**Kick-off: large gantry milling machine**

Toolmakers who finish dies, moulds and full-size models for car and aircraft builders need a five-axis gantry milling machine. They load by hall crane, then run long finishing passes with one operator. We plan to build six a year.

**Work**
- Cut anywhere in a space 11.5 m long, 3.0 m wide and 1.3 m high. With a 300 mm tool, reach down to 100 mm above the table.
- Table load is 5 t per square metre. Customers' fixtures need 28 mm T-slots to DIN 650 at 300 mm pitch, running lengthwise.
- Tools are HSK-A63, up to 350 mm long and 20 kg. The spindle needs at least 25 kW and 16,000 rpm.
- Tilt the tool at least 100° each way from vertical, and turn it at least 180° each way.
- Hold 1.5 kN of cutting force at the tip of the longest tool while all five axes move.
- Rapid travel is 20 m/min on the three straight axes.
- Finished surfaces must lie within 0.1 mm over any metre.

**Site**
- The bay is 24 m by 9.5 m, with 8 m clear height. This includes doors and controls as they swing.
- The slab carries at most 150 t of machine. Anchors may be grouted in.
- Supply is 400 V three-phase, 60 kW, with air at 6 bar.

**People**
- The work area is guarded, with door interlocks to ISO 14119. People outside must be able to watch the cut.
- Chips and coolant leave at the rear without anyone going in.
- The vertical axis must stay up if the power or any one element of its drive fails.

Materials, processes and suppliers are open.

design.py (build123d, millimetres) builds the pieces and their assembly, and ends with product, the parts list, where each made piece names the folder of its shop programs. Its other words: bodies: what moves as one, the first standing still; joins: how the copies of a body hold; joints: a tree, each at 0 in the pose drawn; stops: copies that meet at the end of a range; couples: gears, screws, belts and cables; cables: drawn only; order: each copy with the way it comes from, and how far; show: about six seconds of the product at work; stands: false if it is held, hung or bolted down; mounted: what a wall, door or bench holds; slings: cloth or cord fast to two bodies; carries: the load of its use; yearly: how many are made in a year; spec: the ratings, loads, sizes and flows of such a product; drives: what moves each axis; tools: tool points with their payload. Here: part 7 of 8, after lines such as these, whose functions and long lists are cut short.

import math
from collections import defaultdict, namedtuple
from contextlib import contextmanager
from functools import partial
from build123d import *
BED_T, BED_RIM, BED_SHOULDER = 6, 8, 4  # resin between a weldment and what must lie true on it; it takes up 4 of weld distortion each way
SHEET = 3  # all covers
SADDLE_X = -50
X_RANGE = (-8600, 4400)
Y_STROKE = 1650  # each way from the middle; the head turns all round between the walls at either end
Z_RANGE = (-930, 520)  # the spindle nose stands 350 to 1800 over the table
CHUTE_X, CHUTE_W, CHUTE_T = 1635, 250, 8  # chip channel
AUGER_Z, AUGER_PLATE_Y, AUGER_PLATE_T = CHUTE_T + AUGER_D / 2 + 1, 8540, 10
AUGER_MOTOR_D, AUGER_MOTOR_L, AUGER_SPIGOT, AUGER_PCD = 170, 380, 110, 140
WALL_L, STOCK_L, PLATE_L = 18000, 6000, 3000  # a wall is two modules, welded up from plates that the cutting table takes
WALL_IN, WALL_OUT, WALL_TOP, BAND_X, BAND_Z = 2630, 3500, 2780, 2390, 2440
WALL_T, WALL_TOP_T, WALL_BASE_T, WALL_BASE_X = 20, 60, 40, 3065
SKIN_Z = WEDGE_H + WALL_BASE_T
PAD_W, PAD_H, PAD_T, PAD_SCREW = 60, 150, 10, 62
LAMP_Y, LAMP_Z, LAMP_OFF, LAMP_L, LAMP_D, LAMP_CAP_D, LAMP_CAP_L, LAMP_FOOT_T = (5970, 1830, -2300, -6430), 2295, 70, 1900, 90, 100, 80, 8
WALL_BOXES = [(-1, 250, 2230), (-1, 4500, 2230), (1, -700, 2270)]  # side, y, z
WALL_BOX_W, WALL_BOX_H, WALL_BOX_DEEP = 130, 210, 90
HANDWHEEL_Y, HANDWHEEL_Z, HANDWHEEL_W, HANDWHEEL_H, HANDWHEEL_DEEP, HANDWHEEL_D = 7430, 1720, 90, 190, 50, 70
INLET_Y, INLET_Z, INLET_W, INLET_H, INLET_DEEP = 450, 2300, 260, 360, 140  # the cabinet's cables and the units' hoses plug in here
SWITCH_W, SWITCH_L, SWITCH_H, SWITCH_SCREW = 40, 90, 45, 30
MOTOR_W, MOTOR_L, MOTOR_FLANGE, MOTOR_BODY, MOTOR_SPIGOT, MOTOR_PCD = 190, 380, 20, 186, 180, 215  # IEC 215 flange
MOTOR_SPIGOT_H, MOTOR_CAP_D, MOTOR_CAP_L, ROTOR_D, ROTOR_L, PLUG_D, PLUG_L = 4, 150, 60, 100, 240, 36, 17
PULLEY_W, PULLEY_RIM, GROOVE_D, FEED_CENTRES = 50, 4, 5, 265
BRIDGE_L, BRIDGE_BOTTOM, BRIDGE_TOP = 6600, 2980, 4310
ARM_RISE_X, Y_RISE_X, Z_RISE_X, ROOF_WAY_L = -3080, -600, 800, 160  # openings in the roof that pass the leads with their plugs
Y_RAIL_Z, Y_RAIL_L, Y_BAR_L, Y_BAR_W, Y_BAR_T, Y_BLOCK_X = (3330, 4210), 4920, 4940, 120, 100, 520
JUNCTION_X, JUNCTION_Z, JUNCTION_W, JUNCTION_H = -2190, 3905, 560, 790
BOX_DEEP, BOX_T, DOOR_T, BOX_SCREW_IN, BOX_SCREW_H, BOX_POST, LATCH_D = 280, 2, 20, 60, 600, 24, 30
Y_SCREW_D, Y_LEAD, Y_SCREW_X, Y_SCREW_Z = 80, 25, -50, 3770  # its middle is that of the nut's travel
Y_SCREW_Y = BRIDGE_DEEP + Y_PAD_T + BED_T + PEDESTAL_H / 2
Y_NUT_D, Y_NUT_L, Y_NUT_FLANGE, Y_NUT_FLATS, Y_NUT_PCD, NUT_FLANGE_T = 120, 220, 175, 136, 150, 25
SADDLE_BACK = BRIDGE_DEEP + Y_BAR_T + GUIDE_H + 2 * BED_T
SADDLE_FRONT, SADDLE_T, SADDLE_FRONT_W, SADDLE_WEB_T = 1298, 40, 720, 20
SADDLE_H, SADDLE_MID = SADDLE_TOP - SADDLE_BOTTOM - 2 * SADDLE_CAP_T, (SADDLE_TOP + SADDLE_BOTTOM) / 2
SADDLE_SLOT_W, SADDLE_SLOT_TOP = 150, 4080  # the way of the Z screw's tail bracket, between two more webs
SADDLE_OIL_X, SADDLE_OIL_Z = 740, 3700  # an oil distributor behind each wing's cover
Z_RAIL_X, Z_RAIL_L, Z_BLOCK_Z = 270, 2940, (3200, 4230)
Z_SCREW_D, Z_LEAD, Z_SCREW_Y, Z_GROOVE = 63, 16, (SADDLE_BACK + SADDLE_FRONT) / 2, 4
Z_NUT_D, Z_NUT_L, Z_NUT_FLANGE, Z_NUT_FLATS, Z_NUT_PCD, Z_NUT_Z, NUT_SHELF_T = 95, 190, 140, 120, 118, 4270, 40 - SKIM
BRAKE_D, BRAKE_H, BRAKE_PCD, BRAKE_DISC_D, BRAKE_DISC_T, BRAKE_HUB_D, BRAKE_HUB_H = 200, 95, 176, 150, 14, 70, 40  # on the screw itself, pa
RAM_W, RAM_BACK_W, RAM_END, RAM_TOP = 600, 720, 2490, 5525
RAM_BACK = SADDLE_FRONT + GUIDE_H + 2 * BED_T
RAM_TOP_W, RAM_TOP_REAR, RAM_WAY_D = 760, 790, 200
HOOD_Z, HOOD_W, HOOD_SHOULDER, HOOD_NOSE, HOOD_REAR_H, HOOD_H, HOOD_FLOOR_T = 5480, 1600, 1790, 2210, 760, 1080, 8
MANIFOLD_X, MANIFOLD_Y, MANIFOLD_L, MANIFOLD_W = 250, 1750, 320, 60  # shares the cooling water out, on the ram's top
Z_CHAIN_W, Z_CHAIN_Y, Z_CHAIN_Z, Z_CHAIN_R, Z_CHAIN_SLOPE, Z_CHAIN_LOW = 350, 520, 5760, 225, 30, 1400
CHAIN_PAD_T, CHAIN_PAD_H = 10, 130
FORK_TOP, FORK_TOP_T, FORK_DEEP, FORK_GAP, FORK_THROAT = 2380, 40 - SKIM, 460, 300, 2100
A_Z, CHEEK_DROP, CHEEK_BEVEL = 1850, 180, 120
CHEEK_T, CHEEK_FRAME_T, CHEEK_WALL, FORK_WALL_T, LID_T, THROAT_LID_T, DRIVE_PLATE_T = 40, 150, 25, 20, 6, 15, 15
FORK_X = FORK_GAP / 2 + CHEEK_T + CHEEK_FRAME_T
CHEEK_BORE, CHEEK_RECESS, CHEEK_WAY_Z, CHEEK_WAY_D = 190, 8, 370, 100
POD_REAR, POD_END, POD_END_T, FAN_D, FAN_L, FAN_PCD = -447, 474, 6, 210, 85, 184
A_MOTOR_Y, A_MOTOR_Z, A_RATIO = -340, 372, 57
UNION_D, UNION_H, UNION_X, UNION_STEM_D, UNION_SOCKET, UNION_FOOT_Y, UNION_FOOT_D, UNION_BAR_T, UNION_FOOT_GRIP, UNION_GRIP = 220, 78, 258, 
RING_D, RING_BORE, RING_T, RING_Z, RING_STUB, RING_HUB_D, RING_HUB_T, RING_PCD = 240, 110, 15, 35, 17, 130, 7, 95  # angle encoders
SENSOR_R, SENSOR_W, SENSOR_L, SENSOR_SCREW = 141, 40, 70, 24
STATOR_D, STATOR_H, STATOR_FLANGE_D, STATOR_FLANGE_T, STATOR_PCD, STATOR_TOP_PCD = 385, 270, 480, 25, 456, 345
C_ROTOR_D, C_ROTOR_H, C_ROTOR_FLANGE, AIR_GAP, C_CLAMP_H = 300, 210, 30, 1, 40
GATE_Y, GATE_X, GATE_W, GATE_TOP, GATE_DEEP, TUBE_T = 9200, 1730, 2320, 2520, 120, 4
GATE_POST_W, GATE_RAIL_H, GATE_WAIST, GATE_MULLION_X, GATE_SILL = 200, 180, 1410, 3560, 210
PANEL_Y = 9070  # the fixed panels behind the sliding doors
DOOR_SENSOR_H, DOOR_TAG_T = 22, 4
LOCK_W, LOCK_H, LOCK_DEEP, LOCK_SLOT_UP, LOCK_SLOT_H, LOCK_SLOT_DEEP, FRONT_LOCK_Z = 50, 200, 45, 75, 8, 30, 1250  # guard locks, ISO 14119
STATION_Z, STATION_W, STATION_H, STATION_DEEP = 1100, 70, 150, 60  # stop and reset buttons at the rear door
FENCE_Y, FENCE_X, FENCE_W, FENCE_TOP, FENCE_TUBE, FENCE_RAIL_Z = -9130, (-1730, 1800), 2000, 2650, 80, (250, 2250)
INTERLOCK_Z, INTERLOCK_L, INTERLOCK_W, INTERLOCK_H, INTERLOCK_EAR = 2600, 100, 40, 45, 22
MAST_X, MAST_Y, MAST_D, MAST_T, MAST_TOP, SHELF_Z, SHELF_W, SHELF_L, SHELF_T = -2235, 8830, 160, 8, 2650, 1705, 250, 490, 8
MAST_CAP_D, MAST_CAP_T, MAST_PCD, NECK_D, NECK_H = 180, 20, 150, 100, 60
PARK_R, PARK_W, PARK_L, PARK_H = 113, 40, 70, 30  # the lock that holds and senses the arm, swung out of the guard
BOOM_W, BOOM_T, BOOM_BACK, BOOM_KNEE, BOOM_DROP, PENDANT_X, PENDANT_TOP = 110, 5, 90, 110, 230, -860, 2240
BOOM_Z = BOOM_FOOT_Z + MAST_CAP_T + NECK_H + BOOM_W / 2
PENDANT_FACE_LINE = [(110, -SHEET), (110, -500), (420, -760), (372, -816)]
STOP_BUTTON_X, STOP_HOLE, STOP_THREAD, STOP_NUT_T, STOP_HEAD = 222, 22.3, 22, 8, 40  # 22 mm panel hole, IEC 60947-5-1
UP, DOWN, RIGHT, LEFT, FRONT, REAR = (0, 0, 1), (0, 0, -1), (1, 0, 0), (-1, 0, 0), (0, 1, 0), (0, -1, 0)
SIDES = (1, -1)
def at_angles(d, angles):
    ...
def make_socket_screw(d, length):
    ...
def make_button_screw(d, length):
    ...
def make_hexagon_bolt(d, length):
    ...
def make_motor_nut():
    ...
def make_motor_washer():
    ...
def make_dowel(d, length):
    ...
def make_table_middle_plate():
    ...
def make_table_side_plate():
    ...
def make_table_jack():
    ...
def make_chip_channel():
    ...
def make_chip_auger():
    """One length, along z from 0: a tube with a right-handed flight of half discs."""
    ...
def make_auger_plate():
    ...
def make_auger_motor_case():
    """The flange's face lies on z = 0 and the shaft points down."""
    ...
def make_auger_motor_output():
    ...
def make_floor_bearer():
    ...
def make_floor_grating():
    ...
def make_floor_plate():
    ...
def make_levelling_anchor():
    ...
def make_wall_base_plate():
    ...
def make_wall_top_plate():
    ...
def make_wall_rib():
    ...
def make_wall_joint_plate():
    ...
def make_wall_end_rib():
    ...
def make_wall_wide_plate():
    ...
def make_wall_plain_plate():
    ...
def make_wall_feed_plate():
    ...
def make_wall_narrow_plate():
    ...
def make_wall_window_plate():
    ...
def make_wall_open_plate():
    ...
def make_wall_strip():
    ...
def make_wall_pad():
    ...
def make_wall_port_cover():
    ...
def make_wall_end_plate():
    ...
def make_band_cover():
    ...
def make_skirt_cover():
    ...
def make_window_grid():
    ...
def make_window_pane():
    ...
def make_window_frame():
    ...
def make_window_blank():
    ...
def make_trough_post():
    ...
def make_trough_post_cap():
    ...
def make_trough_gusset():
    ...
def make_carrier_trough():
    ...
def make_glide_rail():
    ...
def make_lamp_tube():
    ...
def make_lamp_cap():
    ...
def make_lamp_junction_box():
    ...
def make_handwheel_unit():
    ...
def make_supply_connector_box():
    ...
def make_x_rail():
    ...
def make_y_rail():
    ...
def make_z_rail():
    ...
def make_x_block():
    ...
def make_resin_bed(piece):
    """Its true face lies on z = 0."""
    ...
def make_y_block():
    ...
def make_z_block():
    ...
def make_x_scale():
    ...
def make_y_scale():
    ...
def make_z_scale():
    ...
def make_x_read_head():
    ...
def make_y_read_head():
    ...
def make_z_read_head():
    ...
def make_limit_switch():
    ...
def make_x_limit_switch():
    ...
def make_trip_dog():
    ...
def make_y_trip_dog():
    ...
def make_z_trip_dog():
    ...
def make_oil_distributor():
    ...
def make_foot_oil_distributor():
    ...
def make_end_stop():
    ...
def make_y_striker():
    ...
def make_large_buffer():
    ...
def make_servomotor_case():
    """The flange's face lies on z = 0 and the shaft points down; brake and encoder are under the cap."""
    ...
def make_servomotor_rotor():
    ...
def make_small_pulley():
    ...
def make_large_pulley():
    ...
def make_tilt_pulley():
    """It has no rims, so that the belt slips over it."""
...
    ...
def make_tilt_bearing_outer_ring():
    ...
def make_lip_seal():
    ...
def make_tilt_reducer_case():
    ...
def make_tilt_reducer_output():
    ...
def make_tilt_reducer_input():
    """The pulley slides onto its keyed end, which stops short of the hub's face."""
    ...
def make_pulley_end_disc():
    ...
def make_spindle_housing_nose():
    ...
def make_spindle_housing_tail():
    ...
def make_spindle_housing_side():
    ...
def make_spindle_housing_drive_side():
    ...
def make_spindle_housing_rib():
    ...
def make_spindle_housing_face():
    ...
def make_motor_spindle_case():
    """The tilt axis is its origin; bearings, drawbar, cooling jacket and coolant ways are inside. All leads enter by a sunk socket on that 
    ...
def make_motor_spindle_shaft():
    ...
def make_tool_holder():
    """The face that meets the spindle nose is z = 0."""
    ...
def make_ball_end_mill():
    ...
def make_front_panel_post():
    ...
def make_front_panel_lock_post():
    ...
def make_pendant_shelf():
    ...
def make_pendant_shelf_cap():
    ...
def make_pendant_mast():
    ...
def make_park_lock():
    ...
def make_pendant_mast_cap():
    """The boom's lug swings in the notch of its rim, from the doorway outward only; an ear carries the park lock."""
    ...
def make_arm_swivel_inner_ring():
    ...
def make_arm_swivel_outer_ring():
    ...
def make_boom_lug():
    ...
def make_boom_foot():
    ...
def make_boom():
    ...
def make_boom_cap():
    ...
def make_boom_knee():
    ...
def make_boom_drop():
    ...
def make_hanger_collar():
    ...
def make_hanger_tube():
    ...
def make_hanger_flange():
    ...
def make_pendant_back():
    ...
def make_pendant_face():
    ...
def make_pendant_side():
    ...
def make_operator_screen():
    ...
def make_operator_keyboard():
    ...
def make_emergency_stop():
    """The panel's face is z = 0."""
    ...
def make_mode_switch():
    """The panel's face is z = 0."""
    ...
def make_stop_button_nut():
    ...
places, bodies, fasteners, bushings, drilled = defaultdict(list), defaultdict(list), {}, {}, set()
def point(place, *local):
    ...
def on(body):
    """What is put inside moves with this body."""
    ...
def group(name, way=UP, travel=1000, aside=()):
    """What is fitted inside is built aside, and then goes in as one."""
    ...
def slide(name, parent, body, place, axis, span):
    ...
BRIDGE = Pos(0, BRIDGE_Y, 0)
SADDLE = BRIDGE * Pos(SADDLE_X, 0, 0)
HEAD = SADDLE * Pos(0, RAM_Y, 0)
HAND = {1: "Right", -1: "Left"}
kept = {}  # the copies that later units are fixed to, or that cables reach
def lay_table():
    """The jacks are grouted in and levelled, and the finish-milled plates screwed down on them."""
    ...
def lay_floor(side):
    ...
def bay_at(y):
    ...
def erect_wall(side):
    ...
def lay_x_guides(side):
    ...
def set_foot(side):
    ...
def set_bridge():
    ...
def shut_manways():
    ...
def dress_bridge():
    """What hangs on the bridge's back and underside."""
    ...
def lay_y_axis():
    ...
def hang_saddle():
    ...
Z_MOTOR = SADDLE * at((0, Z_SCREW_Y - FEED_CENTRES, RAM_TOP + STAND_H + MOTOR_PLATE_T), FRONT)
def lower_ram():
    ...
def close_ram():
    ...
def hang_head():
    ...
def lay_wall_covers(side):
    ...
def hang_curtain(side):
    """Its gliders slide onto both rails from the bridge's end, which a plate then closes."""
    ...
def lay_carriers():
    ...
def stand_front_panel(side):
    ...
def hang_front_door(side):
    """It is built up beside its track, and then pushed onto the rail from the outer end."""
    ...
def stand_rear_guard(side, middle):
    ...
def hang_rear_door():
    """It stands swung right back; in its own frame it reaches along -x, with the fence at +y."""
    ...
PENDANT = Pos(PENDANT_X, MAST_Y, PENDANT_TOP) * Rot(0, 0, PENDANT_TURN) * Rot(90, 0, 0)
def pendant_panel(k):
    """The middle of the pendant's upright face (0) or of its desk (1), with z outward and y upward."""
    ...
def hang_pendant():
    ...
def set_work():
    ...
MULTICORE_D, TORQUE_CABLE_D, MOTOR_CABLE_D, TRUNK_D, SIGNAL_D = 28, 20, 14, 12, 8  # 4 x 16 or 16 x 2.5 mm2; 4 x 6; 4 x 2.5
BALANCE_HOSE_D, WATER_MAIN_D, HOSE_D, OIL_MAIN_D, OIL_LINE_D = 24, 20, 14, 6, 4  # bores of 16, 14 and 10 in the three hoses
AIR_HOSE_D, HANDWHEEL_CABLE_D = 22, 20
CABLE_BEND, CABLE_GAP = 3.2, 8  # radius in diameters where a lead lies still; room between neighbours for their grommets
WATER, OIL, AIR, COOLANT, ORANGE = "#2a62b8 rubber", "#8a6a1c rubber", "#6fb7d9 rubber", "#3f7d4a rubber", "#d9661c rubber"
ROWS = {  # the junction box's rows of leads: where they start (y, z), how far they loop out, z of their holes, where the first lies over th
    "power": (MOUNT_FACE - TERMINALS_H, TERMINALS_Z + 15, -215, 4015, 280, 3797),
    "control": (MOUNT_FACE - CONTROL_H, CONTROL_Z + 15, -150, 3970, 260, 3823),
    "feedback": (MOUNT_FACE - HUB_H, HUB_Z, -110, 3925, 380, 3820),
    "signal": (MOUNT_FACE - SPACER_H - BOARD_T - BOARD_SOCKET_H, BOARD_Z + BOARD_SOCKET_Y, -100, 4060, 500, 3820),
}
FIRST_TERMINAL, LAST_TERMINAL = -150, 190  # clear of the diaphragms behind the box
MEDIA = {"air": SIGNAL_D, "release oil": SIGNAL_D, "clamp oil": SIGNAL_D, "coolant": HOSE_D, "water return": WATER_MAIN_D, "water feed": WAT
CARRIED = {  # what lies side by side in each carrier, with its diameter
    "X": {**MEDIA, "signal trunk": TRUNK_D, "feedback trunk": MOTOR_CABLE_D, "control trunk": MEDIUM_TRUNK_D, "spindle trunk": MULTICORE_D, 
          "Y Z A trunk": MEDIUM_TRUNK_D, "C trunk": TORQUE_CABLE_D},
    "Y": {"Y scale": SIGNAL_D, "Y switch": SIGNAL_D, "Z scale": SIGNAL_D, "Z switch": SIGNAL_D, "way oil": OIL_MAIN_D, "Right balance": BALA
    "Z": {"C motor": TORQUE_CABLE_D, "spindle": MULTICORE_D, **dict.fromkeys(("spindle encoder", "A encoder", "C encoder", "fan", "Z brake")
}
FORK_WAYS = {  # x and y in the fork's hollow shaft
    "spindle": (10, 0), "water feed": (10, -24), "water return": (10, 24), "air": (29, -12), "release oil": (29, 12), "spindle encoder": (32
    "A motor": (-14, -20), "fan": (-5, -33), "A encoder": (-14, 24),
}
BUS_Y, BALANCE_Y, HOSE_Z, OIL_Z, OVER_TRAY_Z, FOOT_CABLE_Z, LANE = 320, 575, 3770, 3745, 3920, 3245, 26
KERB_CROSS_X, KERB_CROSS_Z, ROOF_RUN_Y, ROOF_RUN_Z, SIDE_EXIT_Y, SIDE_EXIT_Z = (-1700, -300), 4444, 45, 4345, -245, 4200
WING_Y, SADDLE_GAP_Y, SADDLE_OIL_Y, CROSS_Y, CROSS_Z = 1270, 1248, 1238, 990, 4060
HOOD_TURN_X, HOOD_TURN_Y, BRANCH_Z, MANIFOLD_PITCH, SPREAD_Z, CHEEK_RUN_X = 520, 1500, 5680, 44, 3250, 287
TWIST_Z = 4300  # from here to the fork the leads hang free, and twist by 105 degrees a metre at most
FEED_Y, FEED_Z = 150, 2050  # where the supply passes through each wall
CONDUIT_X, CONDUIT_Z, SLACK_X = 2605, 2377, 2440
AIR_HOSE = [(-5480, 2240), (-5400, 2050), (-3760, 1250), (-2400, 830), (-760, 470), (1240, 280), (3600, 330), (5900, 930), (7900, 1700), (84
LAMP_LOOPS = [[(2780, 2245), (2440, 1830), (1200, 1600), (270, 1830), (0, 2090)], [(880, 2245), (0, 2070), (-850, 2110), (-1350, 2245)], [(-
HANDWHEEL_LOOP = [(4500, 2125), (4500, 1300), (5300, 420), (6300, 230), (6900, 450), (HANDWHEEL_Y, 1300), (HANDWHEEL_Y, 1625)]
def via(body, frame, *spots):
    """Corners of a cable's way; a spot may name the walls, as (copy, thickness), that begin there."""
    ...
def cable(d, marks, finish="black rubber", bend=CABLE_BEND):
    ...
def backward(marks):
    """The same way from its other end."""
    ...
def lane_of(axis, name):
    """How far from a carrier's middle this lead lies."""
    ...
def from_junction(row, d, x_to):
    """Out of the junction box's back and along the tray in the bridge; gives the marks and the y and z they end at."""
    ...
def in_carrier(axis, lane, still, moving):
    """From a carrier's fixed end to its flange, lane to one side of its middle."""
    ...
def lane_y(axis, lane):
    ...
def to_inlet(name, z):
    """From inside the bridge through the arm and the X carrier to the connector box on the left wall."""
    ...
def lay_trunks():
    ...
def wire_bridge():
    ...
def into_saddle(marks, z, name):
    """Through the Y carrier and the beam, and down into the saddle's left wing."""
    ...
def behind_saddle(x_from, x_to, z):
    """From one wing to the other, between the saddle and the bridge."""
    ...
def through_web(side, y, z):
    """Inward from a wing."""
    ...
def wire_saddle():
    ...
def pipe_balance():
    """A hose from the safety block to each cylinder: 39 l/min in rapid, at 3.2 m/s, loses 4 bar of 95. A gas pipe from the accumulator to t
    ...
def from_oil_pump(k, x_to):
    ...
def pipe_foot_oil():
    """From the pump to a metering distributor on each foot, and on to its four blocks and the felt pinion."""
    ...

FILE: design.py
def pipe_saddle_oil():
    """From the pump to the distributor in the left wing and on to the right one; each feeds four blocks and a ball nut."""
    back, front, shift = SADDLE_BACK + SADDLE_T, SADDLE_FRONT - SADDLE_T, 1.5 * OIL_LINE_D
    y, top, cross = back + SWITCH_H / 2, SADDLE_OIL_Z + SWITCH_L / 2, CROSS_Z + 1.5 * LANE
    marks, run = from_oil_pump(0, Y_RISE_X)
    marks, x = into_saddle(marks + via("bridge", BRIDGE, (Y_RISE_X, run, OVER_TRAY_Z)), OVER_TRAY_Z, "way oil")
    cable(OIL_MAIN_D, marks + via("saddle", SADDLE, (x, WING_Y, SADDLE_OIL_Z + SWITCH_L), (-SADDLE_OIL_X, WING_Y, SADDLE_OIL_Z), (-SADDLE_OIL_X, back + SWITCH_H, SADDLE_OIL_Z)), OIL)
    cable(OIL_MAIN_D, via("saddle", SADDLE, (-SADDLE_OIL_X, y, top), (-SADDLE_OIL_X, y, cross), *behind_saddle(-SADDLE_OIL_X, SADDLE_OIL_X, cross), (SADDLE_OIL_X, y, cross), (SADDLE_OIL_X, y, top)), OIL)
    rearward, forward = ((kept[part], SADDLE_T) for part in ("saddle back", "saddle front"))

    def to_rear(x, z, end):
        return [(x, SADDLE_OIL_Y, z), (x, back, z, rearward), (x, end, z)]

    for side in SIDES:  # blocks take their oil through the face they are screwed to
        x = side * Z_RAIL_X
        ways = [to_rear(side * Y_BLOCK_X, z, SADDLE_BACK - BED_T) for z in Y_RAIL_Z]
        ways += [[through_web(side, SADDLE_OIL_Y, z), (x, SADDLE_OIL_Y, z), (x, front, z, forward), (x, SADDLE_FRONT + BED_T, z)] for z in Z_BLOCK_Z]
        web = SADDLE_SLOT_W / 2 + SADDLE_WEB_T
        if side < 0:
            ways.append([through_web(side, SADDLE_OIL_Y, Y_SCREW_Z), *to_rear(-web - LANE, Y_SCREW_Z, Y_SCREW_Y + Y_NUT_D / 2)])
        else:
            z, inner = Z_NUT_Z - Z_NUT_L + LANE, (kept["Saddle inner web", side], SADDLE_WEB_T)
            ways.append([through_web(side, SADDLE_OIL_Y, z), (web + LANE, SADDLE_OIL_Y, z), (web + LANE, Z_SCREW_Y, z), (web, Z_SCREW_Y, z, inner), (Z_NUT_D / 2, Z_SCREW_Y, z)])
        for k, way in enumerate(ways):
            port, riser = SADDLE_OIL_Z + (k - 2) * 2 * shift, side * (SADDLE_OIL_X - SWITCH_W - k * shift)
            cable(OIL_LINE_D, via("saddle", SADDLE, (side * (SADDLE_OIL_X - SWITCH_W / 2), y, port), (riser, y, port), (riser, SADDLE_OIL_Y, port), (riser, SADDLE_OIL_Y, way[0][2]), *way), OIL)


def over_kerbs(k):
    """The Z (0) or A motor's (1) cable leaves the junction box by its side and climbs onto the roof; gives the marks and the x they end at."""
    shift = k * (MOTOR_CABLE_D + CABLE_GAP)
    (y_start, z_start, *_), x, z = ROWS["power"], JUNCTION_X + LAST_TERMINAL - shift, SIDE_EXIT_Z + shift
    (first, second), y, run = (cross - shift for cross in KERB_CROSS_X), SIDE_EXIT_Y, ROOF_RUN_Y - k * (MOTOR_CABLE_D + 2)
    return via("bridge", BRIDGE, (x, y_start, z_start), (x, y, z_start), (x, y, z), (JUNCTION_X + JUNCTION_W / 2 - BOX_T, y, z, (kept["Junction box"][0], BOX_T)), (first, y, z), (first, y, KERB_CROSS_Z),
               (first, run, KERB_CROSS_Z), (first + 8 * LANE, run, ROOF_RUN_Z), (second - 8 * LANE, run, ROOF_RUN_Z), (second, run, KERB_CROSS_Z)), second


def into_hood(name, row=None):
    """A cable from the junction box, or a hose straight from the connector box, through the Z carrier into the hood."""
    x = Z_RISE_X
    if name in ("Z motor", "A motor"):
        (marks, x), z = over_kerbs(name == "A motor"), KERB_CROSS_Z
    elif row:
        marks, _, z = from_junction(row, CARRIED["Z"][name], x - 20 * LANE)
    else:
        marks, z = backward(to_inlet(name, HOSE_Z)), HOSE_Z
        marks += via("bridge", Pos(), (x - 20 * LANE, marks[-1].at.Y, z))
    lane = lane_of("Z", name)
    y = lane_y("Z", lane)
    rise = [(x, y, z), (x + 8 * LANE, y, LOWER_RUN_Z)] if z > BRIDGE_TOP else [(x - 8 * LANE, y, z), (x, y, z), (x, y, LOWER_RUN_Z)]
    marks += via("bridge", BRIDGE, *rise) + in_carrier("Z", lane, "bridge", "ram")
    x = HOOD_TURN_X + lane
    return marks + via("ram", SADDLE, (HOOD_W / 2 + SHEET + CHAIN_PAD_T, y, Z_CHAIN_Z, (kept["hood pad"], CHAIN_PAD_T), (kept["hood side", 1], SHEET)), (x, y, Z_CHAIN_Z), (x, HOOD_TURN_Y, Z_CHAIN_Z))


def to_stator(angle, r, z, top=Z_CHAIN_Z):
    (near,), (far,) = at_angles(RAM_WAY_D - 2 * LANE, [angle]), at_angles(2 * r, [angle])
    return via("ram", HEAD, (*near, top), (*near, SPREAD_Z), (*far, SPREAD_Z - RAM_WAY_D), (*far, z))


def into_fork(name, z, *further, top=Z_CHAIN_Z):
    spot = FORK_WAYS[name]
    return via("ram", HEAD, (*spot, top), (*spot, TWIST_Z)) + via("C", HEAD, (*spot, FORK_TOP), (*spot, z), *further)


def to_union(name, top=Z_CHAIN_Z):
    """The spindle's leads end on the rotary union in the fork's cheek, so the tilt twists none of them."""
    x, y = FORK_WAYS[name]
    z = A_Z + CHEEK_WAY_Z + x - FORK_WAYS["spindle"][0]
    return into_fork(name, z, (CHEEK_RUN_X + x, y, z), (CHEEK_RUN_X + x, y, A_Z + math.sqrt((UNION_D / 2) ** 2 - y ** 2)), top=top)


CLAMP_TOP, STATOR_PORT = RAM_END + STATOR_H + C_CLAMP_H, ((STATOR_D + STATOR_PCD) / 4, RAM_END + STATOR_FLANGE_T)


def wire_ram():
    plug_out, throat = MOTOR_CAP_D / 2 + PLUG_L, A_Z + A_MOTOR_Z
    x, y, z = HOOD_TURN_X + lane_of("Z", "Z motor"), Z_SCREW_Y - FEED_CENTRES + plug_out, Z_MOTOR.position.Z + MOTOR_L - MOTOR_CAP_L / 2
    cable(MOTOR_CABLE_D, into_hood("Z motor") + via("ram", SADDLE, (x, HOOD_TURN_Y, z), (0, HOOD_TURN_Y, z), (0, y, z)), ORANGE)
    z = BRAKE_Z + BRAKE_H - LANE
    cable(SIGNAL_D, into_hood("Z brake", "control") + via("ram", SADDLE, (0, HOOD_TURN_Y, z), (0, Z_SCREW_Y + BRAKE_D / 2, z)))
    cable(TORQUE_CABLE_D, into_hood("C motor", "power") + to_stator(15, *STATOR_PORT))
    cable(SIGNAL_D, into_hood("C encoder", "feedback") + to_stator(90, SENSOR_R, CLAMP_TOP + RING_Z + RING_T))
    cable(MULTICORE_D, into_hood("spindle", "power") + to_union("spindle"))
    cable(SIGNAL_D, into_hood("spindle encoder", "feedback") + to_union("spindle encoder"))
    x = MOTOR_L - MOTOR_CAP_L / 2 - FORK_X
    cable(MOTOR_CABLE_D, into_hood("A motor") + into_fork("A motor", throat, (x, -FORK_GAP / 2, throat), (x, A_MOTOR_Y + plug_out, throat)), ORANGE)
    x, y, z = (FORK_GAP / 2 + CHEEK_T) + (RING_Z + RING_T) / 2, FORK_WAYS["A encoder"][1], A_Z + CHEEK_WAY_Z - LANE
    cable(SIGNAL_D, into_hood("A encoder", "feedback") + into_fork("A encoder", z, (x, y, z), (x, y, A_Z + SENSOR_R + SENSOR_W / 2)))
    y, z = -FORK_DEEP / 2 - LANE, throat + LANE + SIGNAL_D
    cable(SIGNAL_D, into_hood("fan", "control") + into_fork("fan", z, (LANE / 2, -FORK_GAP / 2, z), (LANE / 2, y, z), (FORK_X, y, z), (FORK_X + 2 * LANE, A_MOTOR_Y, z), (POD_END + POD_END_T, A_MOTOR_Y, z)))


def pipe_ram():
    """The manifold feeds the torque motor and the spindle side by side, 10 l/min each: 8 kW warm the water by 6 K."""
    for name, end, angle in (("water feed", -1, 315), ("water return", 1, 75)):
        main, spindle, stator = ([(MANIFOLD_X, MANIFOLD_Y + end * k * MANIFOLD_PITCH, z) for z in (RAM_TOP + MANIFOLD_W, top)] for k, top in ((0.5, Z_CHAIN_Z), (1.5, BRANCH_Z), (2.5, BRANCH_Z)))
        cable(WATER_MAIN_D, into_hood(name) + via("ram", SADDLE, *main[::-1]), WATER)
        cable(HOSE_D, via("ram", SADDLE, *spindle) + to_union(name, BRANCH_Z), WATER)
        cable(HOSE_D, via("ram", SADDLE, *stator) + to_stator(angle, *STATOR_PORT, BRANCH_Z), WATER)
    cable(SIGNAL_D, into_hood("clamp oil") + to_stator(180, SENSOR_R, CLAMP_TOP), OIL)
    for name, finish in (("release oil", OIL), ("air", AIR), ("coolant", COOLANT)):
        cable(MEDIA[name], into_hood(name) + to_union(name), finish)


def on_wall(side, x, spots):
    return via("frame", Pos(), *((side * x, y, z) for y, z in spots))

def wire_walls():
    lamp_x, box_x, cap_top = WALL_IN - PAD_T - LAMP_OFF, WALL_IN - PAD_T - WALL_BOX_DEEP / 2, LAMP_Z + LAMP_CAP_D / 2
    for side in SIDES:
        boxes = [(y, z) for s, y, z in WALL_BOXES if s == side]
        wall, bay, (y, z) = kept["wall", side], bay_at(FEED_Y), boxes[0]
        out, inlet = WALL_OUT + PAD_T + WALL_BOX_DEEP / 2, INLET_Y - (INLET_W if side < 0 else WALL_BOX_W) / 2
        through = [(side * x, FEED_Y, FEED_Z, (skins[bay], WALL_T)) for x, skins in ((WALL_OUT, wall.outer), (WALL_IN + WALL_T, wall.inner))]
        cable(MOTOR_CABLE_D, on_wall(side, out, [(inlet, INLET_Z), (FEED_Y, INLET_Z), (FEED_Y, FEED_Z)]) + via("frame", Pos(), *through) + on_wall(side, box_x, [(FEED_Y, FEED_Z), (y, FEED_Z), (y, z - WALL_BOX_H / 2)]))
        (y, z), x, low = boxes[-1], GATE_X + FENCE_TUBE / 2 - SWITCH_W / 2, GATE_SILL + GATE_DEEP / 2
        beside_post, behind, y_sensor, y = GATE_X - 2 * LANE, (WALL_L / 2 + PANEL_Y - FENCE_TUBE / 2) / 2, PANEL_Y + (FENCE_TUBE + DOOR_SENSOR_H) / 2, y + WALL_BOX_W
        to_box = [(behind, low), (behind, CONDUIT_Z), (y, CONDUIT_Z), (y, z), (y - WALL_BOX_W / 2, z)]
        cable(SIGNAL_D, on_wall(side, x, [(y_sensor, low)]) + on_wall(side, beside_post, [(y_sensor, low), (behind, low)]) + on_wall(side, CONDUIT_X, to_box))
        for k, y_lamp in enumerate(LAMP_Y):
            y, z = min(boxes, key=lambda box: abs(box[0] - y_lamp))
            way = math.copysign(1, y_lamp - y)
            start, end, x = y + way * (k % 2 + 1) * 2 * SIGNAL_D, y_lamp - way * LAMP_L / 2, side * (lamp_x + k % 2 * 2 * SIGNAL_D)
            cable(SIGNAL_D, via("frame", Pos(), (x, start, z + WALL_BOX_H / 2), (x, start, CONDUIT_Z + 2 * SIGNAL_D), (x, end, CONDUIT_Z + 2 * SIGNAL_D), (x, end, cap_top - k % 2 * 3)))
    (_, y_from, z), (_, y_to, _) = WALL_BOXES[:2]
    high = CONDUIT_Z + 3 * SIGNAL_D
    cable(MOTOR_CABLE_D, on_wall(-1, box_x + MOTOR_CABLE_D, [(y_from, z + WALL_BOX_H / 2), (y_from, high), (y_to, high), (y_to, z + WALL_BOX_H / 2)]))
    for loop in LAMP_LOOPS:
        cable(2 * SIGNAL_D, on_wall(1, lamp_x, loop), bend=60)
    (y_first, z_first), *slack, (y_last, z_last) = AIR_HOSE
    cable(AIR_HOSE_D, on_wall(1, lamp_x, [(y_first, z_first)]) + on_wall(1, SLACK_X, slack) + on_wall(1, WALL_IN, [(y_last, z_last)]), "#17506b rubber", 200)
    cable(HANDWHEEL_CABLE_D, on_wall(-1, box_x, HANDWHEEL_LOOP[:2]) + on_wall(-1, SLACK_X, HANDWHEEL_LOOP[2:-2]) + on_wall(-1, WALL_IN - PAD_T - HANDWHEEL_DEEP / 2, HANDWHEEL_LOOP[-2:]), bend=40)

    _, y, z = WALL_BOXES[0]
    x, behind = FENCE_X[0] + FENCE_W / 2, FENCE_Y + FENCE_TUBE / 2 + 2 * SIGNAL_D
    cable(SIGNAL_D, via("frame", Pos(), (x + INTERLOCK_W, FENCE_Y + INTERLOCK_W / 2, INTERLOCK_Z), (x + INTERLOCK_W, behind, INTERLOCK_Z), (x - FENCE_TUBE, behind, INTERLOCK_Z), (x - FENCE_TUBE, behind, CONDUIT_Z),
                        (-CONDUIT_X, behind, CONDUIT_Z), (-CONDUIT_X, y - WALL_BOX_W / 3, CONDUIT_Z), (-CONDUIT_X, y - WALL_BOX_W / 3, z + WALL_BOX_H / 2)))

    _, y, z = WALL_BOXES[1]
    shelf, low, rise, inside = (kept["shelf"], SHELF_T), z - WALL_BOX_H / 3, MAST_Y - 2 * SHELF_W, -PENDANT_FACE_LINE[1][1] / 2
    marks = via("frame", Pos(), (-box_x, y + WALL_BOX_W / 2, low), (-box_x, rise, low), (-box_x, rise, SHELF_Z), (-box_x, MAST_Y - SHELF_W / 2, SHELF_Z, shelf), (-box_x, MAST_Y, SHELF_Z), (MAST_X, MAST_Y, SHELF_Z),
                (MAST_X, MAST_Y, SHELF_Z + SHELF_W / 2 - SHELF_T, shelf))
    marks += via("pendant arm", Pos(), (MAST_X, MAST_Y, BOOM_Z - BOOM_W / 2, (kept["boom"], BOOM_T)), (MAST_X, MAST_Y, BOOM_Z), (PENDANT_X - BOOM_KNEE, MAST_Y, BOOM_Z),
                 (PENDANT_X, MAST_Y, BOOM_Z - BOOM_KNEE), (PENDANT_X, MAST_Y, PENDANT_TOP, (kept["pendant back"], SHEET)))
    cable(MOTOR_CABLE_D, marks + via("pendant arm", PENDANT, (0, -inside, 0), (PENDANT_FACE_LINE[0][0] + SHEET, -inside, 0)))
    for x, end in ((0, 0), (STOP_BUTTON_X, -STOP_HEAD), (-STOP_BUTTON_X, -STOP_HEAD)):
        screen = via("pendant arm", pendant_panel(0), (x / 3, -2 * LANE, 0), (x / 3, -2 * LANE, -3 * LANE))
        knee = via("pendant arm", PENDANT, (PENDANT_FACE_LINE[1][0] - 3 * LANE, PENDANT_FACE_LINE[1][1] - 2 * LANE, -x / 2))
        cable(SIGNAL_D, screen + knee + via("pendant arm", pendant_panel(1), (x, 0, -4 * LANE), (x, 0, end)))


def wire_guards():
    """Each lock lies in series with its door's switch."""
    for side in SIDES:
        x, y = GATE_X + FENCE_TUBE + LOCK_DEEP / 2, PANEL_Y + (FENCE_TUBE + DOOR_SENSOR_H) / 2
        low = GATE_SILL + GATE_DEEP / 2
        cable(SIGNAL_D, on_wall(side, x, [(PANEL_Y, FRONT_LOCK_Z - LOCK_H / 2), (PANEL_Y, low + 2 * LOCK_H), (y, low + LOCK_H), (y, low)]) + on_wall(side, GATE_X + (FENCE_TUBE + SWITCH_W) / 2, [(y, low)]))
    lock, station = kept["lock", 0].place, kept["station"].place
    x, y, z = point(lock, 0, LOCK_H / 2, LOCK_DEEP / 2)
    post, behind, low, high = station.position.X, FENCE_Y + FENCE_TUBE / 2 + SIGNAL_D, z + 2 * LANE, INTERLOCK_Z - 2 * SIGNAL_D
    cable(SIGNAL_D, via("frame", Pos(), (x, y, z), (x, y, z + LANE), (x, behind, low), (post, behind, low + 2 * LANE), (post, behind, high), (x, behind, high), (x, FENCE_Y + INTERLOCK_W / 2, high)))
    out = point(station, -STATION_W / 2, 0, STATION_DEEP / 2)
    cable(SIGNAL_D, via("frame", lock, (0, -LOCK_H / 2, LOCK_DEEP / 2), (0, -LOCK_H / 2 - LANE, LOCK_DEEP / 2)) + via("frame", Pos(), (x, out.Y, out.Z), tuple(out)))
    (_, y, z), x = WALL_BOXES[1], WALL_BOX_DEEP + PAD_T - WALL_IN - SIGNAL_D
    marks = via("frame", kept["park lock"].place, (PARK_L / 2, 0, PARK_H / 2), (PARK_L, 0, PARK_H / 2), (PARK_L, 0, z - WALL_BOX_H / 3 - MAST_TOP - MAST_CAP_T))
    cable(SIGNAL_D, marks + on_wall(1, x, [(MAST_Y, marks[-1].at.Z), (y + WALL_BOX_W / 2, marks[-1].at.Z)]))


def wire_augers():
    y, x, z = WALL_L / 2 + LANE / 2, WALL_OUT + PAD_T + MOTOR_CABLE_D, SKIN_Z + MOTOR_CABLE_D
    for side, w in zip(SIDES, (WALL_BOX_W, INLET_W)):
        way = on_wall(side, CHUTE_X, [(AUGER_PLATE_Y + AUGER_PLATE_T + AUGER_MOTOR_L, z), (y, z)])
        cable(MOTOR_CABLE_D, way + on_wall(side, x, [(y, z), (INLET_Y + w, z), (INLET_Y + w, INLET_Z), (INLET_Y + w / 2, INLET_Z)]))


def build():
    """The whole machine, in the order in which it is put up."""
    slide("X", "frame", "bridge", BRIDGE * Pos(0, 0, WALL_TOP), FRONT, X_RANGE)
    slide("Y", "bridge", "saddle", SADDLE * Pos(0, SADDLE_BACK, Y_SCREW_Z), RIGHT, (-Y_STROKE - SADDLE_X, Y_STROKE - SADDLE_X))
    slide("Z", "saddle", "ram", SADDLE * Pos(0, RAM_BACK, SADDLE_MID), UP, Z_RANGE)
    lay_table()
    for side in SIDES:
        lay_floor(side)
        erect_wall(side)
        lay_x_guides(side)
        with on("bridge"):
            set_foot(side)
        lay_wall_covers(side)
    with on("bridge"):
        set_bridge()
        dress_bridge()
        lay_y_axis()
    with on("saddle"):
        hang_saddle()
    with on("ram"):
        lower_ram()
        hang_head()
        close_ram()
    with on("bridge"):
        for side in SIDES:
            hang_curtain(side)
    lay_carriers()
    with on("bridge"):
        shut_manways()
    hang_pendant()
    for side, middle in zip((-1, 1), FENCE_X):
        stand_front_panel(side)
        with group(f"{HAND[side].lower()} door on its track", FRONT, 500):
            hang_front_door(side)
        stand_rear_guard(side, middle)
    hang_rear_door()
    set_work()
    for wire in (lay_trunks, wire_bridge, wire_saddle, pipe_balance, pipe_foot_oil, pipe_saddle_oil, wire_ram, pipe_ram, wire_walls, wire_guards, wire_augers):
        wire()


build()


def placed(piece, solid):
    return [place * solid for place in places[piece]]


if __name__ == "__main__":
    assembly = Compound(children=[
        *placed("Pleated way cover rear", make_pleated_way_cover_rear()),  # Pleated way cover rear
        *placed("Pleated way cover front", make_pleated_way_cover_front()),  # Pleated way cover front
        *placed("Pleated way cover right", make_pleated_way_cover_right()),  # Pleated way cover right
        *placed("Pleated way cover left", make_pleated_way_cover_left()),  # Pleated way cover left
        *placed("Cable carrier chain X", make_cable_carrier_chain_x()),  # Cable carrier chain X
        *placed("Cable carrier chain Y", make_cable_carrier_chain_y()),  # Cable carrier chain Y
        *placed("Cable carrier chain Z", make_cable_carrier_chain_z()),  # Cable carrier chain Z
        *placed("Table jack", make_table_jack()),  # Table jack
        *placed("Table middle plate", make_table_middle_plate()),  # Table middle plate
        *placed("Socket screw M16x70", make_socket_screw(16, 70)),  # Socket screw M16x70
        *placed("Table side plate", make_table_side_plate()),  # Table side plate
        *placed("Chip channel", make_chip_channel()),  # Chip channel
        *placed("Auger plate", make_auger_plate()),  # Auger plate
        *placed("Auger motor case", make_auger_motor_case()),  # Auger motor case
        *placed("Auger motor output", make_auger_motor_output()),  # Auger motor output
        *placed("Socket screw M10x25", make_socket_screw(10, 25)),  # Socket screw M10x25
        *placed("Chip auger", make_chip_auger()),  # Chip auger
        *placed("Floor bearer", make_floor_bearer()),  # Floor bearer
        *placed("Floor grating", make_floor_grating()),  # Floor grating
        *placed("Floor plate", make_floor_plate()),  # Floor plate
        *placed("Levelling anchor", make_levelling_anchor()),  # Levelling anchor
        *placed("Wall base plate", make_wall_base_plate()),  # Wall base plate
        *placed("Wall rib", make_wall_rib()),  # Wall rib
        *placed("Wall end rib", make_wall_end_rib()),  # Wall end rib
        *placed("Wall joint plate", make_wall_joint_plate()),  # Wall joint plate
        *placed("Wall wide plate", make_wall_wide_plate()),  # Wall wide plate
        *placed("Wall plain plate", make_wall_plain_plate()),  # Wall plain plate
        *placed("Wall window plate", make_wall_window_plate()),  # Wall window plate
        *placed("Wall feed plate", make_wall_feed_plate()),  # Wall feed plate
        *placed("Wall open plate", make_wall_open_plate()),  # Wall open plate
        *placed("Wall top plate", make_wall_top_plate()),  # Wall top plate
        *placed("Wall strip", make_wall_strip()),  # Wall strip
        *placed("Wall end plate", make_wall_end_plate()),  # Wall end plate
        *placed("Wall pad", make_wall_pad()),  # Wall pad
        *placed("End stop", make_end_stop()),  # End stop
        *placed("Trip dog", make_trip_dog()),  # Trip dog
        *placed("Wall narrow plate", make_wall_narrow_plate()),  # Wall narrow plate
        *placed("Wall port cover", make_wall_port_cover()),  # Wall port cover
        *placed("Hexagon bolt M24x70", make_hexagon_bolt(24, 70)),  # Hexagon bolt M24x70
        *placed("Dowel 20x70", make_dowel(20, 70)),  # Dowel 20x70
        *placed("Large buffer", make_large_buffer()),  # Large buffer
        *placed("Band cover", make_band_cover()),  # Band cover
        *placed("Button screw M6x12", make_button_screw(6, 12)),  # Button screw M6x12
        *placed("Skirt cover", make_skirt_cover()),  # Skirt cover
        *placed("Window grid", make_window_grid()),  # Window grid
        *placed("Window pane", make_window_pane()),  # Window pane
        *placed("Window frame", make_window_frame()),  # Window frame
        *placed("Button screw M6x20", make_button_screw(6, 20)),  # Button screw M6x20
        *placed("Lamp cap", make_lamp_cap()),  # Lamp cap
        *placed("Lamp tube", make_lamp_tube()),  # Lamp tube
        *placed("Socket screw M6x16", make_socket_screw(6, 16)),  # Socket screw M6x16
        *placed("Lamp junction box", make_lamp_junction_box()),  # Lamp junction box
        *placed("X rail resin bed", make_resin_bed("X rail resin bed")),  # X rail resin bed
        *placed("X rail", make_x_rail()),  # X rail
        *placed("Socket screw M14x55", make_socket_screw(14, 55)),  # Socket screw M14x55
        *placed("X block", make_x_block()),  # X block
        *placed("Rack resin bed", make_resin_bed("Rack resin bed")),  # Rack resin bed
        *placed("Rack", make_rack()),  # Rack
        *placed("Socket screw M10x50", make_socket_screw(10, 50)),  # Socket screw M10x50
        *placed("Dowel 10x70", make_dowel(10, 70)),  # Dowel 10x70
        *placed("Scale resin bed", make_resin_bed("Scale resin bed")),  # Scale resin bed
        *placed("Scale pad resin bed", make_resin_bed("Scale pad resin bed")),  # Scale pad resin bed
        *placed("X scale", make_x_scale()),  # X scale
        *placed("Socket screw M6x30", make_socket_screw(6, 30)),  # Socket screw M6x30
        *placed("Right foot sole", make_right_foot_sole()),  # Right foot sole
        *placed("Foot rib", make_foot_rib()),  # Foot rib
        *placed("Right foot deck", make_right_foot_deck()),  # Right foot deck
        *placed("Foot end", make_foot_end()),  # Foot end
        *placed("Foot side", make_foot_side()),  # Foot side
        *placed("Datum block resin bed", make_resin_bed("Datum block resin bed")),  # Datum block resin bed
        *placed("Block resin bed", make_resin_bed("Block resin bed")),  # Block resin bed
        *placed("Sensor shelf", make_sensor_shelf()),  # Sensor shelf
        *placed("X read head", make_x_read_head()),  # X read head
        *placed("Socket screw M6x20", make_socket_screw(6, 20)),  # Socket screw M6x20
        *placed("X limit switch", make_x_limit_switch()),  # X limit switch
        *placed("Foot oil distributor", make_foot_oil_distributor()),  # Foot oil distributor
        *placed("Felt pinion axle", make_felt_pinion_axle()),  # Felt pinion axle
        *placed("Felt pinion", make_felt_pinion()),  # Felt pinion
        *placed("Socket screw M8x20", make_socket_screw(8, 20)),  # Socket screw M8x20
        *placed("Socket screw M14x60", make_socket_screw(14, 60)),  # Socket screw M14x60
        *placed("Gearbox case", make_gearbox_case()),  # Gearbox case
        *placed("Gearbox output", make_gearbox_output()),  # Gearbox output
        *placed("Gearbox input", make_gearbox_input()),  # Gearbox input
        *placed("Pinion", make_pinion()),  # Pinion
        *placed("Socket screw M12x40", make_socket_screw(12, 40)),  # Socket screw M12x40
        *placed("Servomotor case", make_servomotor_case()),  # Servomotor case
        *placed("Servomotor rotor", make_servomotor_rotor()),  # Servomotor rotor
        *placed("Socket screw M12x35", make_socket_screw(12, 35)),  # Socket screw M12x35
        *placed("Motor housing", make_motor_housing()),  # Motor housing
        *placed("Motor housing front", make_motor_housing_front()),  # Motor housing front
        *placed("Motor housing side", make_motor_housing_side()),  # Motor housing side
        *placed("Trough post", make_trough_post()),  # Trough post
        *placed("Trough post cap", make_trough_post_cap()),  # Trough post cap
        *placed("Trough gusset", make_trough_gusset()),  # Trough gusset
        *placed("Pendant shelf", make_pendant_shelf()),  # Pendant shelf
        *placed("Pendant shelf cap", make_pendant_shelf_cap()),  # Pendant shelf cap
        *placed("Pendant mast", make_pendant_mast()),  # Pendant mast
        *placed("Pendant mast cap", make_pendant_mast_cap()),  # Pendant mast cap
        *placed("Window blank", make_window_blank()),  # Window blank
        *placed("Handwheel unit", make_handwheel_unit()),  # Handwheel unit
        *placed("Supply connector box", make_supply_connector_box()),  # Supply connector box
        *placed("Carrier trough", make_carrier_trough()),  # Carrier trough
        *placed("Glide rail", make_glide_rail()),  # Glide rail
        *placed("Left foot sole", make_left_foot_sole()),  # Left foot sole
        *placed("Left foot deck", make_left_foot_deck()),  # Left foot deck
        *placed("Bridge resin bed", make_resin_bed("Bridge resin bed")),  # Bridge resin bed
        *placed("Bridge rear left", make_bridge_rear_left()),  # Bridge rear left
        *placed("Bridge rear middle", make_bridge_rear_middle()),  # Bridge rear middle
        *placed("Bridge rear right", make_bridge_rear_right()),  # Bridge rear right
        *placed("Bridge belly", make_bridge_belly()),  # Bridge belly
        *placed("Bridge bevel", make_bridge_bevel()),  # Bridge bevel
        *placed("Bridge diaphragm", make_bridge_diaphragm()),  # Bridge diaphragm
        *placed("Bridge knee diaphragm", make_bridge_knee_diaphragm()),  # Bridge knee diaphragm
        *placed("Bridge haunch diaphragm", make_bridge_haunch_diaphragm()),  # Bridge haunch diaphragm
        *placed("Lifting tube", make_lifting_tube()),  # Lifting tube
        *placed("Cable tray", make_cable_tray()),  # Cable tray
        *placed("Bridge end plate", make_bridge_end_plate()),  # Bridge end plate
        *placed("Bridge front left", make_bridge_front_left()),  # Bridge front left
        *placed("Bridge front middle", make_bridge_front_middle()),  # Bridge front middle
        *placed("Bridge front right", make_bridge_front_right()),  # Bridge front right
        *placed("Bridge roof left", make_bridge_roof_left()),  # Bridge roof left
        *placed("Bridge roof middle", make_bridge_roof_middle()),  # Bridge roof middle
        *placed("Bridge roof right", make_bridge_roof_right()),  # Bridge roof right
        *placed("Bridge seat", make_bridge_seat()),  # Bridge seat
        *placed("Rail bar", make_rail_bar()),  # Rail bar
        *placed("Bridge lip", make_bridge_lip()),  # Bridge lip
        *placed("Upper curtain rail", make_upper_curtain_rail()),  # Upper curtain rail
        *placed("Lower curtain rail", make_lower_curtain_rail()),  # Lower curtain rail
        *placed("Y trip dog", make_y_trip_dog()),  # Y trip dog
        *placed("Pedestal pad", make_pedestal_pad()),  # Pedestal pad
        *placed("Y motor plate", make_y_motor_plate()),  # Y motor plate
        *placed("Carrier kerb", make_carrier_kerb()),  # Carrier kerb
        *placed("Small carrier pad", make_small_carrier_pad()),  # Small carrier pad
        *placed("Carrier pad", make_carrier_pad()),  # Carrier pad
        *placed("Cable riser", make_cable_riser()),  # Cable riser
        *placed("Cable duct", make_cable_duct()),  # Cable duct
        *placed("Cable duct cap", make_cable_duct_cap()),  # Cable duct cap
        *placed("Carrier arm", make_carrier_arm()),  # Carrier arm
        *placed("Carrier arm cap", make_carrier_arm_cap()),  # Carrier arm cap
        *placed("Carrier arm gusset", make_carrier_arm_gusset()),  # Carrier arm gusset
        *placed("Bottle cradle", make_bottle_cradle()),  # Bottle cradle
        *placed("Nitrogen bottle", make_nitrogen_bottle()),  # Nitrogen bottle
        *placed("Bottle strap", make_bottle_strap()),  # Bottle strap
        *placed("Socket screw M8x16", make_socket_screw(8, 16)),  # Socket screw M8x16
        *placed("Charging valve", make_charging_valve()),  # Charging valve
        *placed("Rating plate", make_rating_plate()),  # Rating plate
        *placed("Fluid cabinet", make_fluid_cabinet()),  # Fluid cabinet
        *placed("Fluid mounting plate", make_fluid_mounting_plate()),  # Fluid mounting plate
        *placed("Socket screw M8x25", make_socket_screw(8, 25)),  # Socket screw M8x25
        *placed("Balance accumulator", make_balance_accumulator()),  # Balance accumulator
        *placed("Way oil pump", make_way_oil_pump()),  # Way oil pump
        *placed("Safety block", make_safety_block()),  # Safety block
        *placed("Socket screw M8x160", make_socket_screw(8, 160)),  # Socket screw M8x160
        *placed("Signal column", make_signal_column()),  # Signal column
        *placed("Socket screw M4x12", make_socket_screw(4, 12)),  # Socket screw M4x12
        *placed("Junction box", make_junction_box()),  # Junction box
        *placed("Junction mounting plate", make_junction_mounting_plate()),  # Junction mounting plate
        *placed("Earth bar", make_earth_bar()),  # Earth bar
        *placed("Power terminals", make_power_terminals()),  # Power terminals
        *placed("Control terminals", make_control_terminals()),  # Control terminals
        *placed("Encoder hub", make_encoder_hub()),  # Encoder hub
        *placed("Board spacer", make_board_spacer()),  # Board spacer
        *placed("Sensor board", make_sensor_board()),  # Sensor board
        *placed("Socket screw M4x16", make_socket_screw(4, 16)),  # Socket screw M4x16
        *placed("Fluid cabinet door", make_fluid_cabinet_door()),  # Fluid cabinet door
        *placed("Junction box door", make_junction_box_door()),  # Junction box door
        *placed("Floodlight", make_floodlight()),  # Floodlight
        *placed("Y rail resin bed", make_resin_bed("Y rail resin bed")),  # Y rail resin bed
        *placed("Y rail", make_y_rail()),  # Y rail
        *placed("Y block", make_y_block()),  # Y block
        *placed("Y scale", make_y_scale()),  # Y scale
        *placed("Pedestal resin bed", make_resin_bed("Pedestal resin bed")),  # Pedestal resin bed
        *placed("Y ball screw", make_y_ball_screw()),  # Y ball screw
        *placed("Y ball nut", make_y_ball_nut()),  # Y ball nut
        *placed("Nut bracket", make_nut_bracket()),  # Nut bracket
        *placed("Screw pedestal", make_screw_pedestal()),  # Screw pedestal
        *placed("Screw bearing outer ring", make_screw_bearing_outer_ring()),  # Screw bearing outer ring
        *placed("Screw bearing inner ring", make_screw_bearing_inner_ring()),  # Screw bearing inner ring
        *placed("Socket screw M8x45", make_socket_screw(8, 45)),  # Socket screw M8x45
        *placed("Screw locknut", make_screw_locknut()),  # Screw locknut
        *placed("Large pulley", make_large_pulley()),  # Large pulley
        *placed("Socket screw M16x180", make_socket_screw(16, 180)),  # Socket screw M16x180
        *placed("Small pulley", make_small_pulley()),  # Small pulley
        *placed("Socket screw M12x60", make_socket_screw(12, 60)),  # Socket screw M12x60
        *placed("Motor washer", make_motor_washer()),  # Motor washer

        *placed("Motor nut", make_motor_nut()),  # Motor nut
        *placed("Feed belt", make_feed_belt()),  # Feed belt
        *placed("Saddle back", make_saddle_back()),  # Saddle back
        *placed("Saddle web", make_saddle_web()),  # Saddle web
        *placed("Saddle inner web", make_saddle_inner_web()),  # Saddle inner web
        *placed("Nut shelf", make_nut_shelf()),  # Nut shelf
        *placed("Saddle front", make_saddle_front()),  # Saddle front
        *placed("Saddle top", make_saddle_top()),  # Saddle top
        *placed("Saddle bottom", make_saddle_bottom()),  # Saddle bottom
        *placed("Y striker", make_y_striker()),  # Y striker
        *placed("Oil distributor", make_oil_distributor()),  # Oil distributor
        *placed("Y read head", make_y_read_head()),  # Y read head
        *placed("Limit switch", make_limit_switch()),  # Limit switch
        *placed("Z block", make_z_block()),  # Z block
        *placed("Socket screw M12x55", make_socket_screw(12, 55)),  # Socket screw M12x55
        *placed("Wing slope cover", make_wing_slope_cover()),  # Wing slope cover
        *placed("Wing front cover", make_wing_front_cover()),  # Wing front cover
        *placed("Carrier beam foot", make_carrier_beam_foot()),  # Carrier beam foot
        *placed("Carrier beam", make_carrier_beam()),  # Carrier beam
        *placed("Carrier beam cap", make_carrier_beam_cap()),  # Carrier beam cap
        *placed("Carrier beam cover", make_carrier_beam_cover()),  # Carrier beam cover
        *placed("Z ball screw", make_z_ball_screw()),  # Z ball screw
        *placed("Z ball nut", make_z_ball_nut()),  # Z ball nut
        *placed("Z buffer", make_z_buffer()),  # Z buffer
        *placed("Z stop collar", make_z_stop_collar()),  # Z stop collar
        *placed("Tail bearing inner ring", make_tail_bearing_inner_ring()),  # Tail bearing inner ring
        *placed("Tail bearing outer ring", make_tail_bearing_outer_ring()),  # Tail bearing outer ring
        *placed("Socket screw M10x40", make_socket_screw(10, 40)),  # Socket screw M10x40
        *placed("Balance cylinder barrel", make_balance_cylinder_barrel()),  # Balance cylinder barrel
        *placed("Balance cylinder plunger", make_balance_cylinder_plunger()),  # Balance cylinder plunger
        *placed("Ram back", make_ram_back()),  # Ram back
        *placed("Ram rib", make_ram_rib()),  # Ram rib
        *placed("Ram side", make_ram_side()),  # Ram side
        *placed("Ram front", make_ram_front()),  # Ram front
        *placed("Ram foot", make_ram_foot()),  # Ram foot
        *placed("Ram top", make_ram_top()),  # Ram top
        *placed("Z motor stand", make_z_motor_stand()),  # Z motor stand
        *placed("Z motor plate", make_z_motor_plate()),  # Z motor plate
        *placed("Brake stand", make_brake_stand()),  # Brake stand
        *placed("Plunger tower", make_plunger_tower()),  # Plunger tower
        *placed("Plunger tower cap", make_plunger_tower_cap()),  # Plunger tower cap
        *placed("Tail pad", make_tail_pad()),  # Tail pad
        *placed("Z trip dog", make_z_trip_dog()),  # Z trip dog
        *placed("Z rail resin bed", make_resin_bed("Z rail resin bed")),  # Z rail resin bed
        *placed("Z rail", make_z_rail()),  # Z rail
        *placed("Z scale", make_z_scale()),  # Z scale
        *placed("Screw boss", make_screw_boss()),  # Screw boss
        *placed("Tail bracket", make_tail_bracket()),  # Tail bracket
        *placed("Brake plate", make_brake_plate()),  # Brake plate
        *placed("Screw brake case", make_screw_brake_case()),  # Screw brake case
        *placed("Screw brake rotor", make_screw_brake_rotor()),  # Screw brake rotor
        *placed("Socket screw M8x30", make_socket_screw(8, 30)),  # Socket screw M8x30
        *placed("Water manifold", make_water_manifold()),  # Water manifold
        *placed("Z read head", make_z_read_head()),  # Z read head
        *placed("Fork top", make_fork_top()),  # Fork top
        *placed("Fork cheek", make_fork_cheek()),  # Fork cheek
        *placed("Cheek frame", make_cheek_frame()),  # Cheek frame
        *placed("Fork front wall", make_fork_front_wall()),  # Fork front wall
        *placed("Fork rear wall", make_fork_rear_wall()),  # Fork rear wall
        *placed("Fork shaft", make_fork_shaft()),  # Fork shaft
        *placed("Centring ring", make_centring_ring()),  # Centring ring
        *placed("Fork throat lid", make_fork_throat_lid()),  # Fork throat lid
        *placed("Button screw M8x25", make_button_screw(8, 25)),  # Button screw M8x25
        *placed("Tilt stop pad", make_tilt_stop_pad()),  # Tilt stop pad
        *placed("Lip seal", make_lip_seal()),  # Lip seal
        *placed("Spindle housing nose", make_spindle_housing_nose()),  # Spindle housing nose
        *placed("Spindle housing side", make_spindle_housing_side()),  # Spindle housing side
        *placed("Spindle housing drive side", make_spindle_housing_drive_side()),  # Spindle housing drive side
        *placed("Spindle housing face", make_spindle_housing_face()),  # Spindle housing face
        *placed("Spindle housing tail", make_spindle_housing_tail()),  # Spindle housing tail
        *placed("Spindle housing rib", make_spindle_housing_rib()),  # Spindle housing rib
        *placed("Tilt reducer case", make_tilt_reducer_case()),  # Tilt reducer case
        *placed("Tilt reducer output", make_tilt_reducer_output()),  # Tilt reducer output
        *placed("Tilt reducer input", make_tilt_reducer_input()),  # Tilt reducer input
        *placed("Dowel 12x60", make_dowel(12, 60)),  # Dowel 12x60
        *placed("Socket screw M8x35", make_socket_screw(8, 35)),  # Socket screw M8x35
        *placed("Trunnion", make_trunnion()),  # Trunnion
        *placed("Trunnion shim", make_trunnion_shim()),  # Trunnion shim
        *placed("Tilt bearing outer ring", make_tilt_bearing_outer_ring()),  # Tilt bearing outer ring
        *placed("Tilt bearing inner ring", make_tilt_bearing_inner_ring()),  # Tilt bearing inner ring
        *placed("Socket screw M8x40", make_socket_screw(8, 40)),  # Socket screw M8x40
        *placed("Socket screw M8x80", make_socket_screw(8, 80)),  # Socket screw M8x80
        *placed("Encoder ring", make_encoder_ring()),  # Encoder ring
        *placed("Encoder head", make_encoder_head()),  # Encoder head
        *placed("Motor spindle case", make_motor_spindle_case()),  # Motor spindle case
        *placed("Motor spindle shaft", make_motor_spindle_shaft()),  # Motor spindle shaft
        *placed("Rotary union stator", make_rotary_union_stator()),  # Rotary union stator
        *placed("Rotary union rotor", make_rotary_union_rotor()),  # Rotary union rotor
        *placed("Cheek lid", make_cheek_lid()),  # Cheek lid
        *placed("Button screw M8x16", make_button_screw(8, 16)),  # Button screw M8x16
        *placed("Tilt drive plate", make_tilt_drive_plate()),  # Tilt drive plate
        *placed("Tilt pulley", make_tilt_pulley()),  # Tilt pulley
        *placed("Pulley end disc", make_pulley_end_disc()),  # Pulley end disc
        *placed("Tilt belt", make_tilt_belt()),  # Tilt belt
        *placed("Belt guard", make_belt_guard()),  # Belt guard
        *placed("Belt guard end", make_belt_guard_end()),  # Belt guard end
        *placed("Motor pod", make_motor_pod()),  # Motor pod
        *placed("Motor pod end", make_motor_pod_end()),  # Motor pod end
        *placed("Motor fan", make_motor_fan()),  # Motor fan
        *placed("Socket screw M4x25", make_socket_screw(4, 25)),  # Socket screw M4x25
        *placed("Head flange", make_head_flange()),  # Head flange
        *placed("Slewing bearing outer ring", make_slewing_bearing_outer_ring()),  # Slewing bearing outer ring
        *placed("Slewing bearing inner ring", make_slewing_bearing_inner_ring()),  # Slewing bearing inner ring
        *placed("Socket screw M12x80", make_socket_screw(12, 80)),  # Socket screw M12x80
        *placed("Torque motor stator", make_torque_motor_stator()),  # Torque motor stator
        *placed("Torque motor rotor", make_torque_motor_rotor()),  # Torque motor rotor
        *placed("Fork brake", make_fork_brake()),  # Fork brake
        *placed("Fork brake disc", make_fork_brake_disc()),  # Fork brake disc
        *placed("Socket screw M16x50", make_socket_screw(16, 50)),  # Socket screw M16x50
        *placed("Tool holder", make_tool_holder()),  # Tool holder
        *placed("Ball end mill", make_ball_end_mill()),  # Ball end mill
        *placed("Ram hatch", make_ram_hatch()),  # Ram hatch
        *placed("Axis plate", make_axis_plate()),  # Axis plate
        *placed("Hood floor", make_hood_floor()),  # Hood floor
        *placed("Hood left floor", make_hood_left_floor()),  # Hood left floor
        *placed("Hood hanger", make_hood_hanger()),  # Hood hanger
        *placed("Hood recess side", make_hood_recess_side()),  # Hood recess side
        *placed("Hood recess end", make_hood_recess_end()),  # Hood recess end
        *placed("Hood recess top", make_hood_recess_top()),  # Hood recess top
        *placed("Hood rear", make_hood_rear()),  # Hood rear
        *placed("Hood front", make_hood_front()),  # Hood front
        *placed("Hood right side", make_hood_right_side()),  # Hood right side
        *placed("Hood corner", make_hood_corner()),  # Hood corner
        *placed("Hood roof", make_hood_roof()),  # Hood roof
        *placed("Hood nose side", make_hood_nose_side()),  # Hood nose side
        *placed("Hood left side", make_hood_left_side()),  # Hood left side
        *placed("Hood hatch frame", make_hood_hatch_frame()),  # Hood hatch frame
        *placed("Hood crown", make_hood_crown()),  # Hood crown
        *placed("Hood chin", make_hood_chin()),  # Hood chin
        *placed("Hood carrier pad", make_hood_carrier_pad()),  # Hood carrier pad
        *placed("Socket screw M8x50", make_socket_screw(8, 50)),  # Socket screw M8x50
        *placed("Curtain end plate", make_curtain_end_plate()),  # Curtain end plate
        *placed("Manway cover", make_manway_cover()),  # Manway cover
        *placed("Arm swivel inner ring", make_arm_swivel_inner_ring()),  # Arm swivel inner ring
        *placed("Arm swivel outer ring", make_arm_swivel_outer_ring()),  # Arm swivel outer ring
        *placed("Boom foot", make_boom_foot()),  # Boom foot
        *placed("Boom lug", make_boom_lug()),  # Boom lug
        *placed("Boom", make_boom()),  # Boom
        *placed("Boom cap", make_boom_cap()),  # Boom cap
        *placed("Boom knee", make_boom_knee()),  # Boom knee
        *placed("Boom drop", make_boom_drop()),  # Boom drop
        *placed("Hanger collar", make_hanger_collar()),  # Hanger collar
        *placed("Hanger tube", make_hanger_tube()),  # Hanger tube
        *placed("Hanger flange", make_hanger_flange()),  # Hanger flange
        *placed("Pendant back", make_pendant_back()),  # Pendant back
        *placed("Pendant face", make_pendant_face()),  # Pendant face
        *placed("Pendant side", make_pendant_side()),  # Pendant side
        *placed("Emergency stop", make_emergency_stop()),  # Emergency stop
        *placed("Stop button nut", make_stop_button_nut()),  # Stop button nut
        *placed("Mode switch", make_mode_switch()),  # Mode switch
        *placed("Operator screen", make_operator_screen()),  # Operator screen
        *placed("Operator keyboard", make_operator_keyboard()),  # Operator keyboard
        *placed("Park lock", make_park_lock()),  # Park lock
        *placed("Front panel lock post", make_front_panel_lock_post()),  # Front panel lock post
        *placed("Front panel post", make_front_panel_post()),  # Front panel post
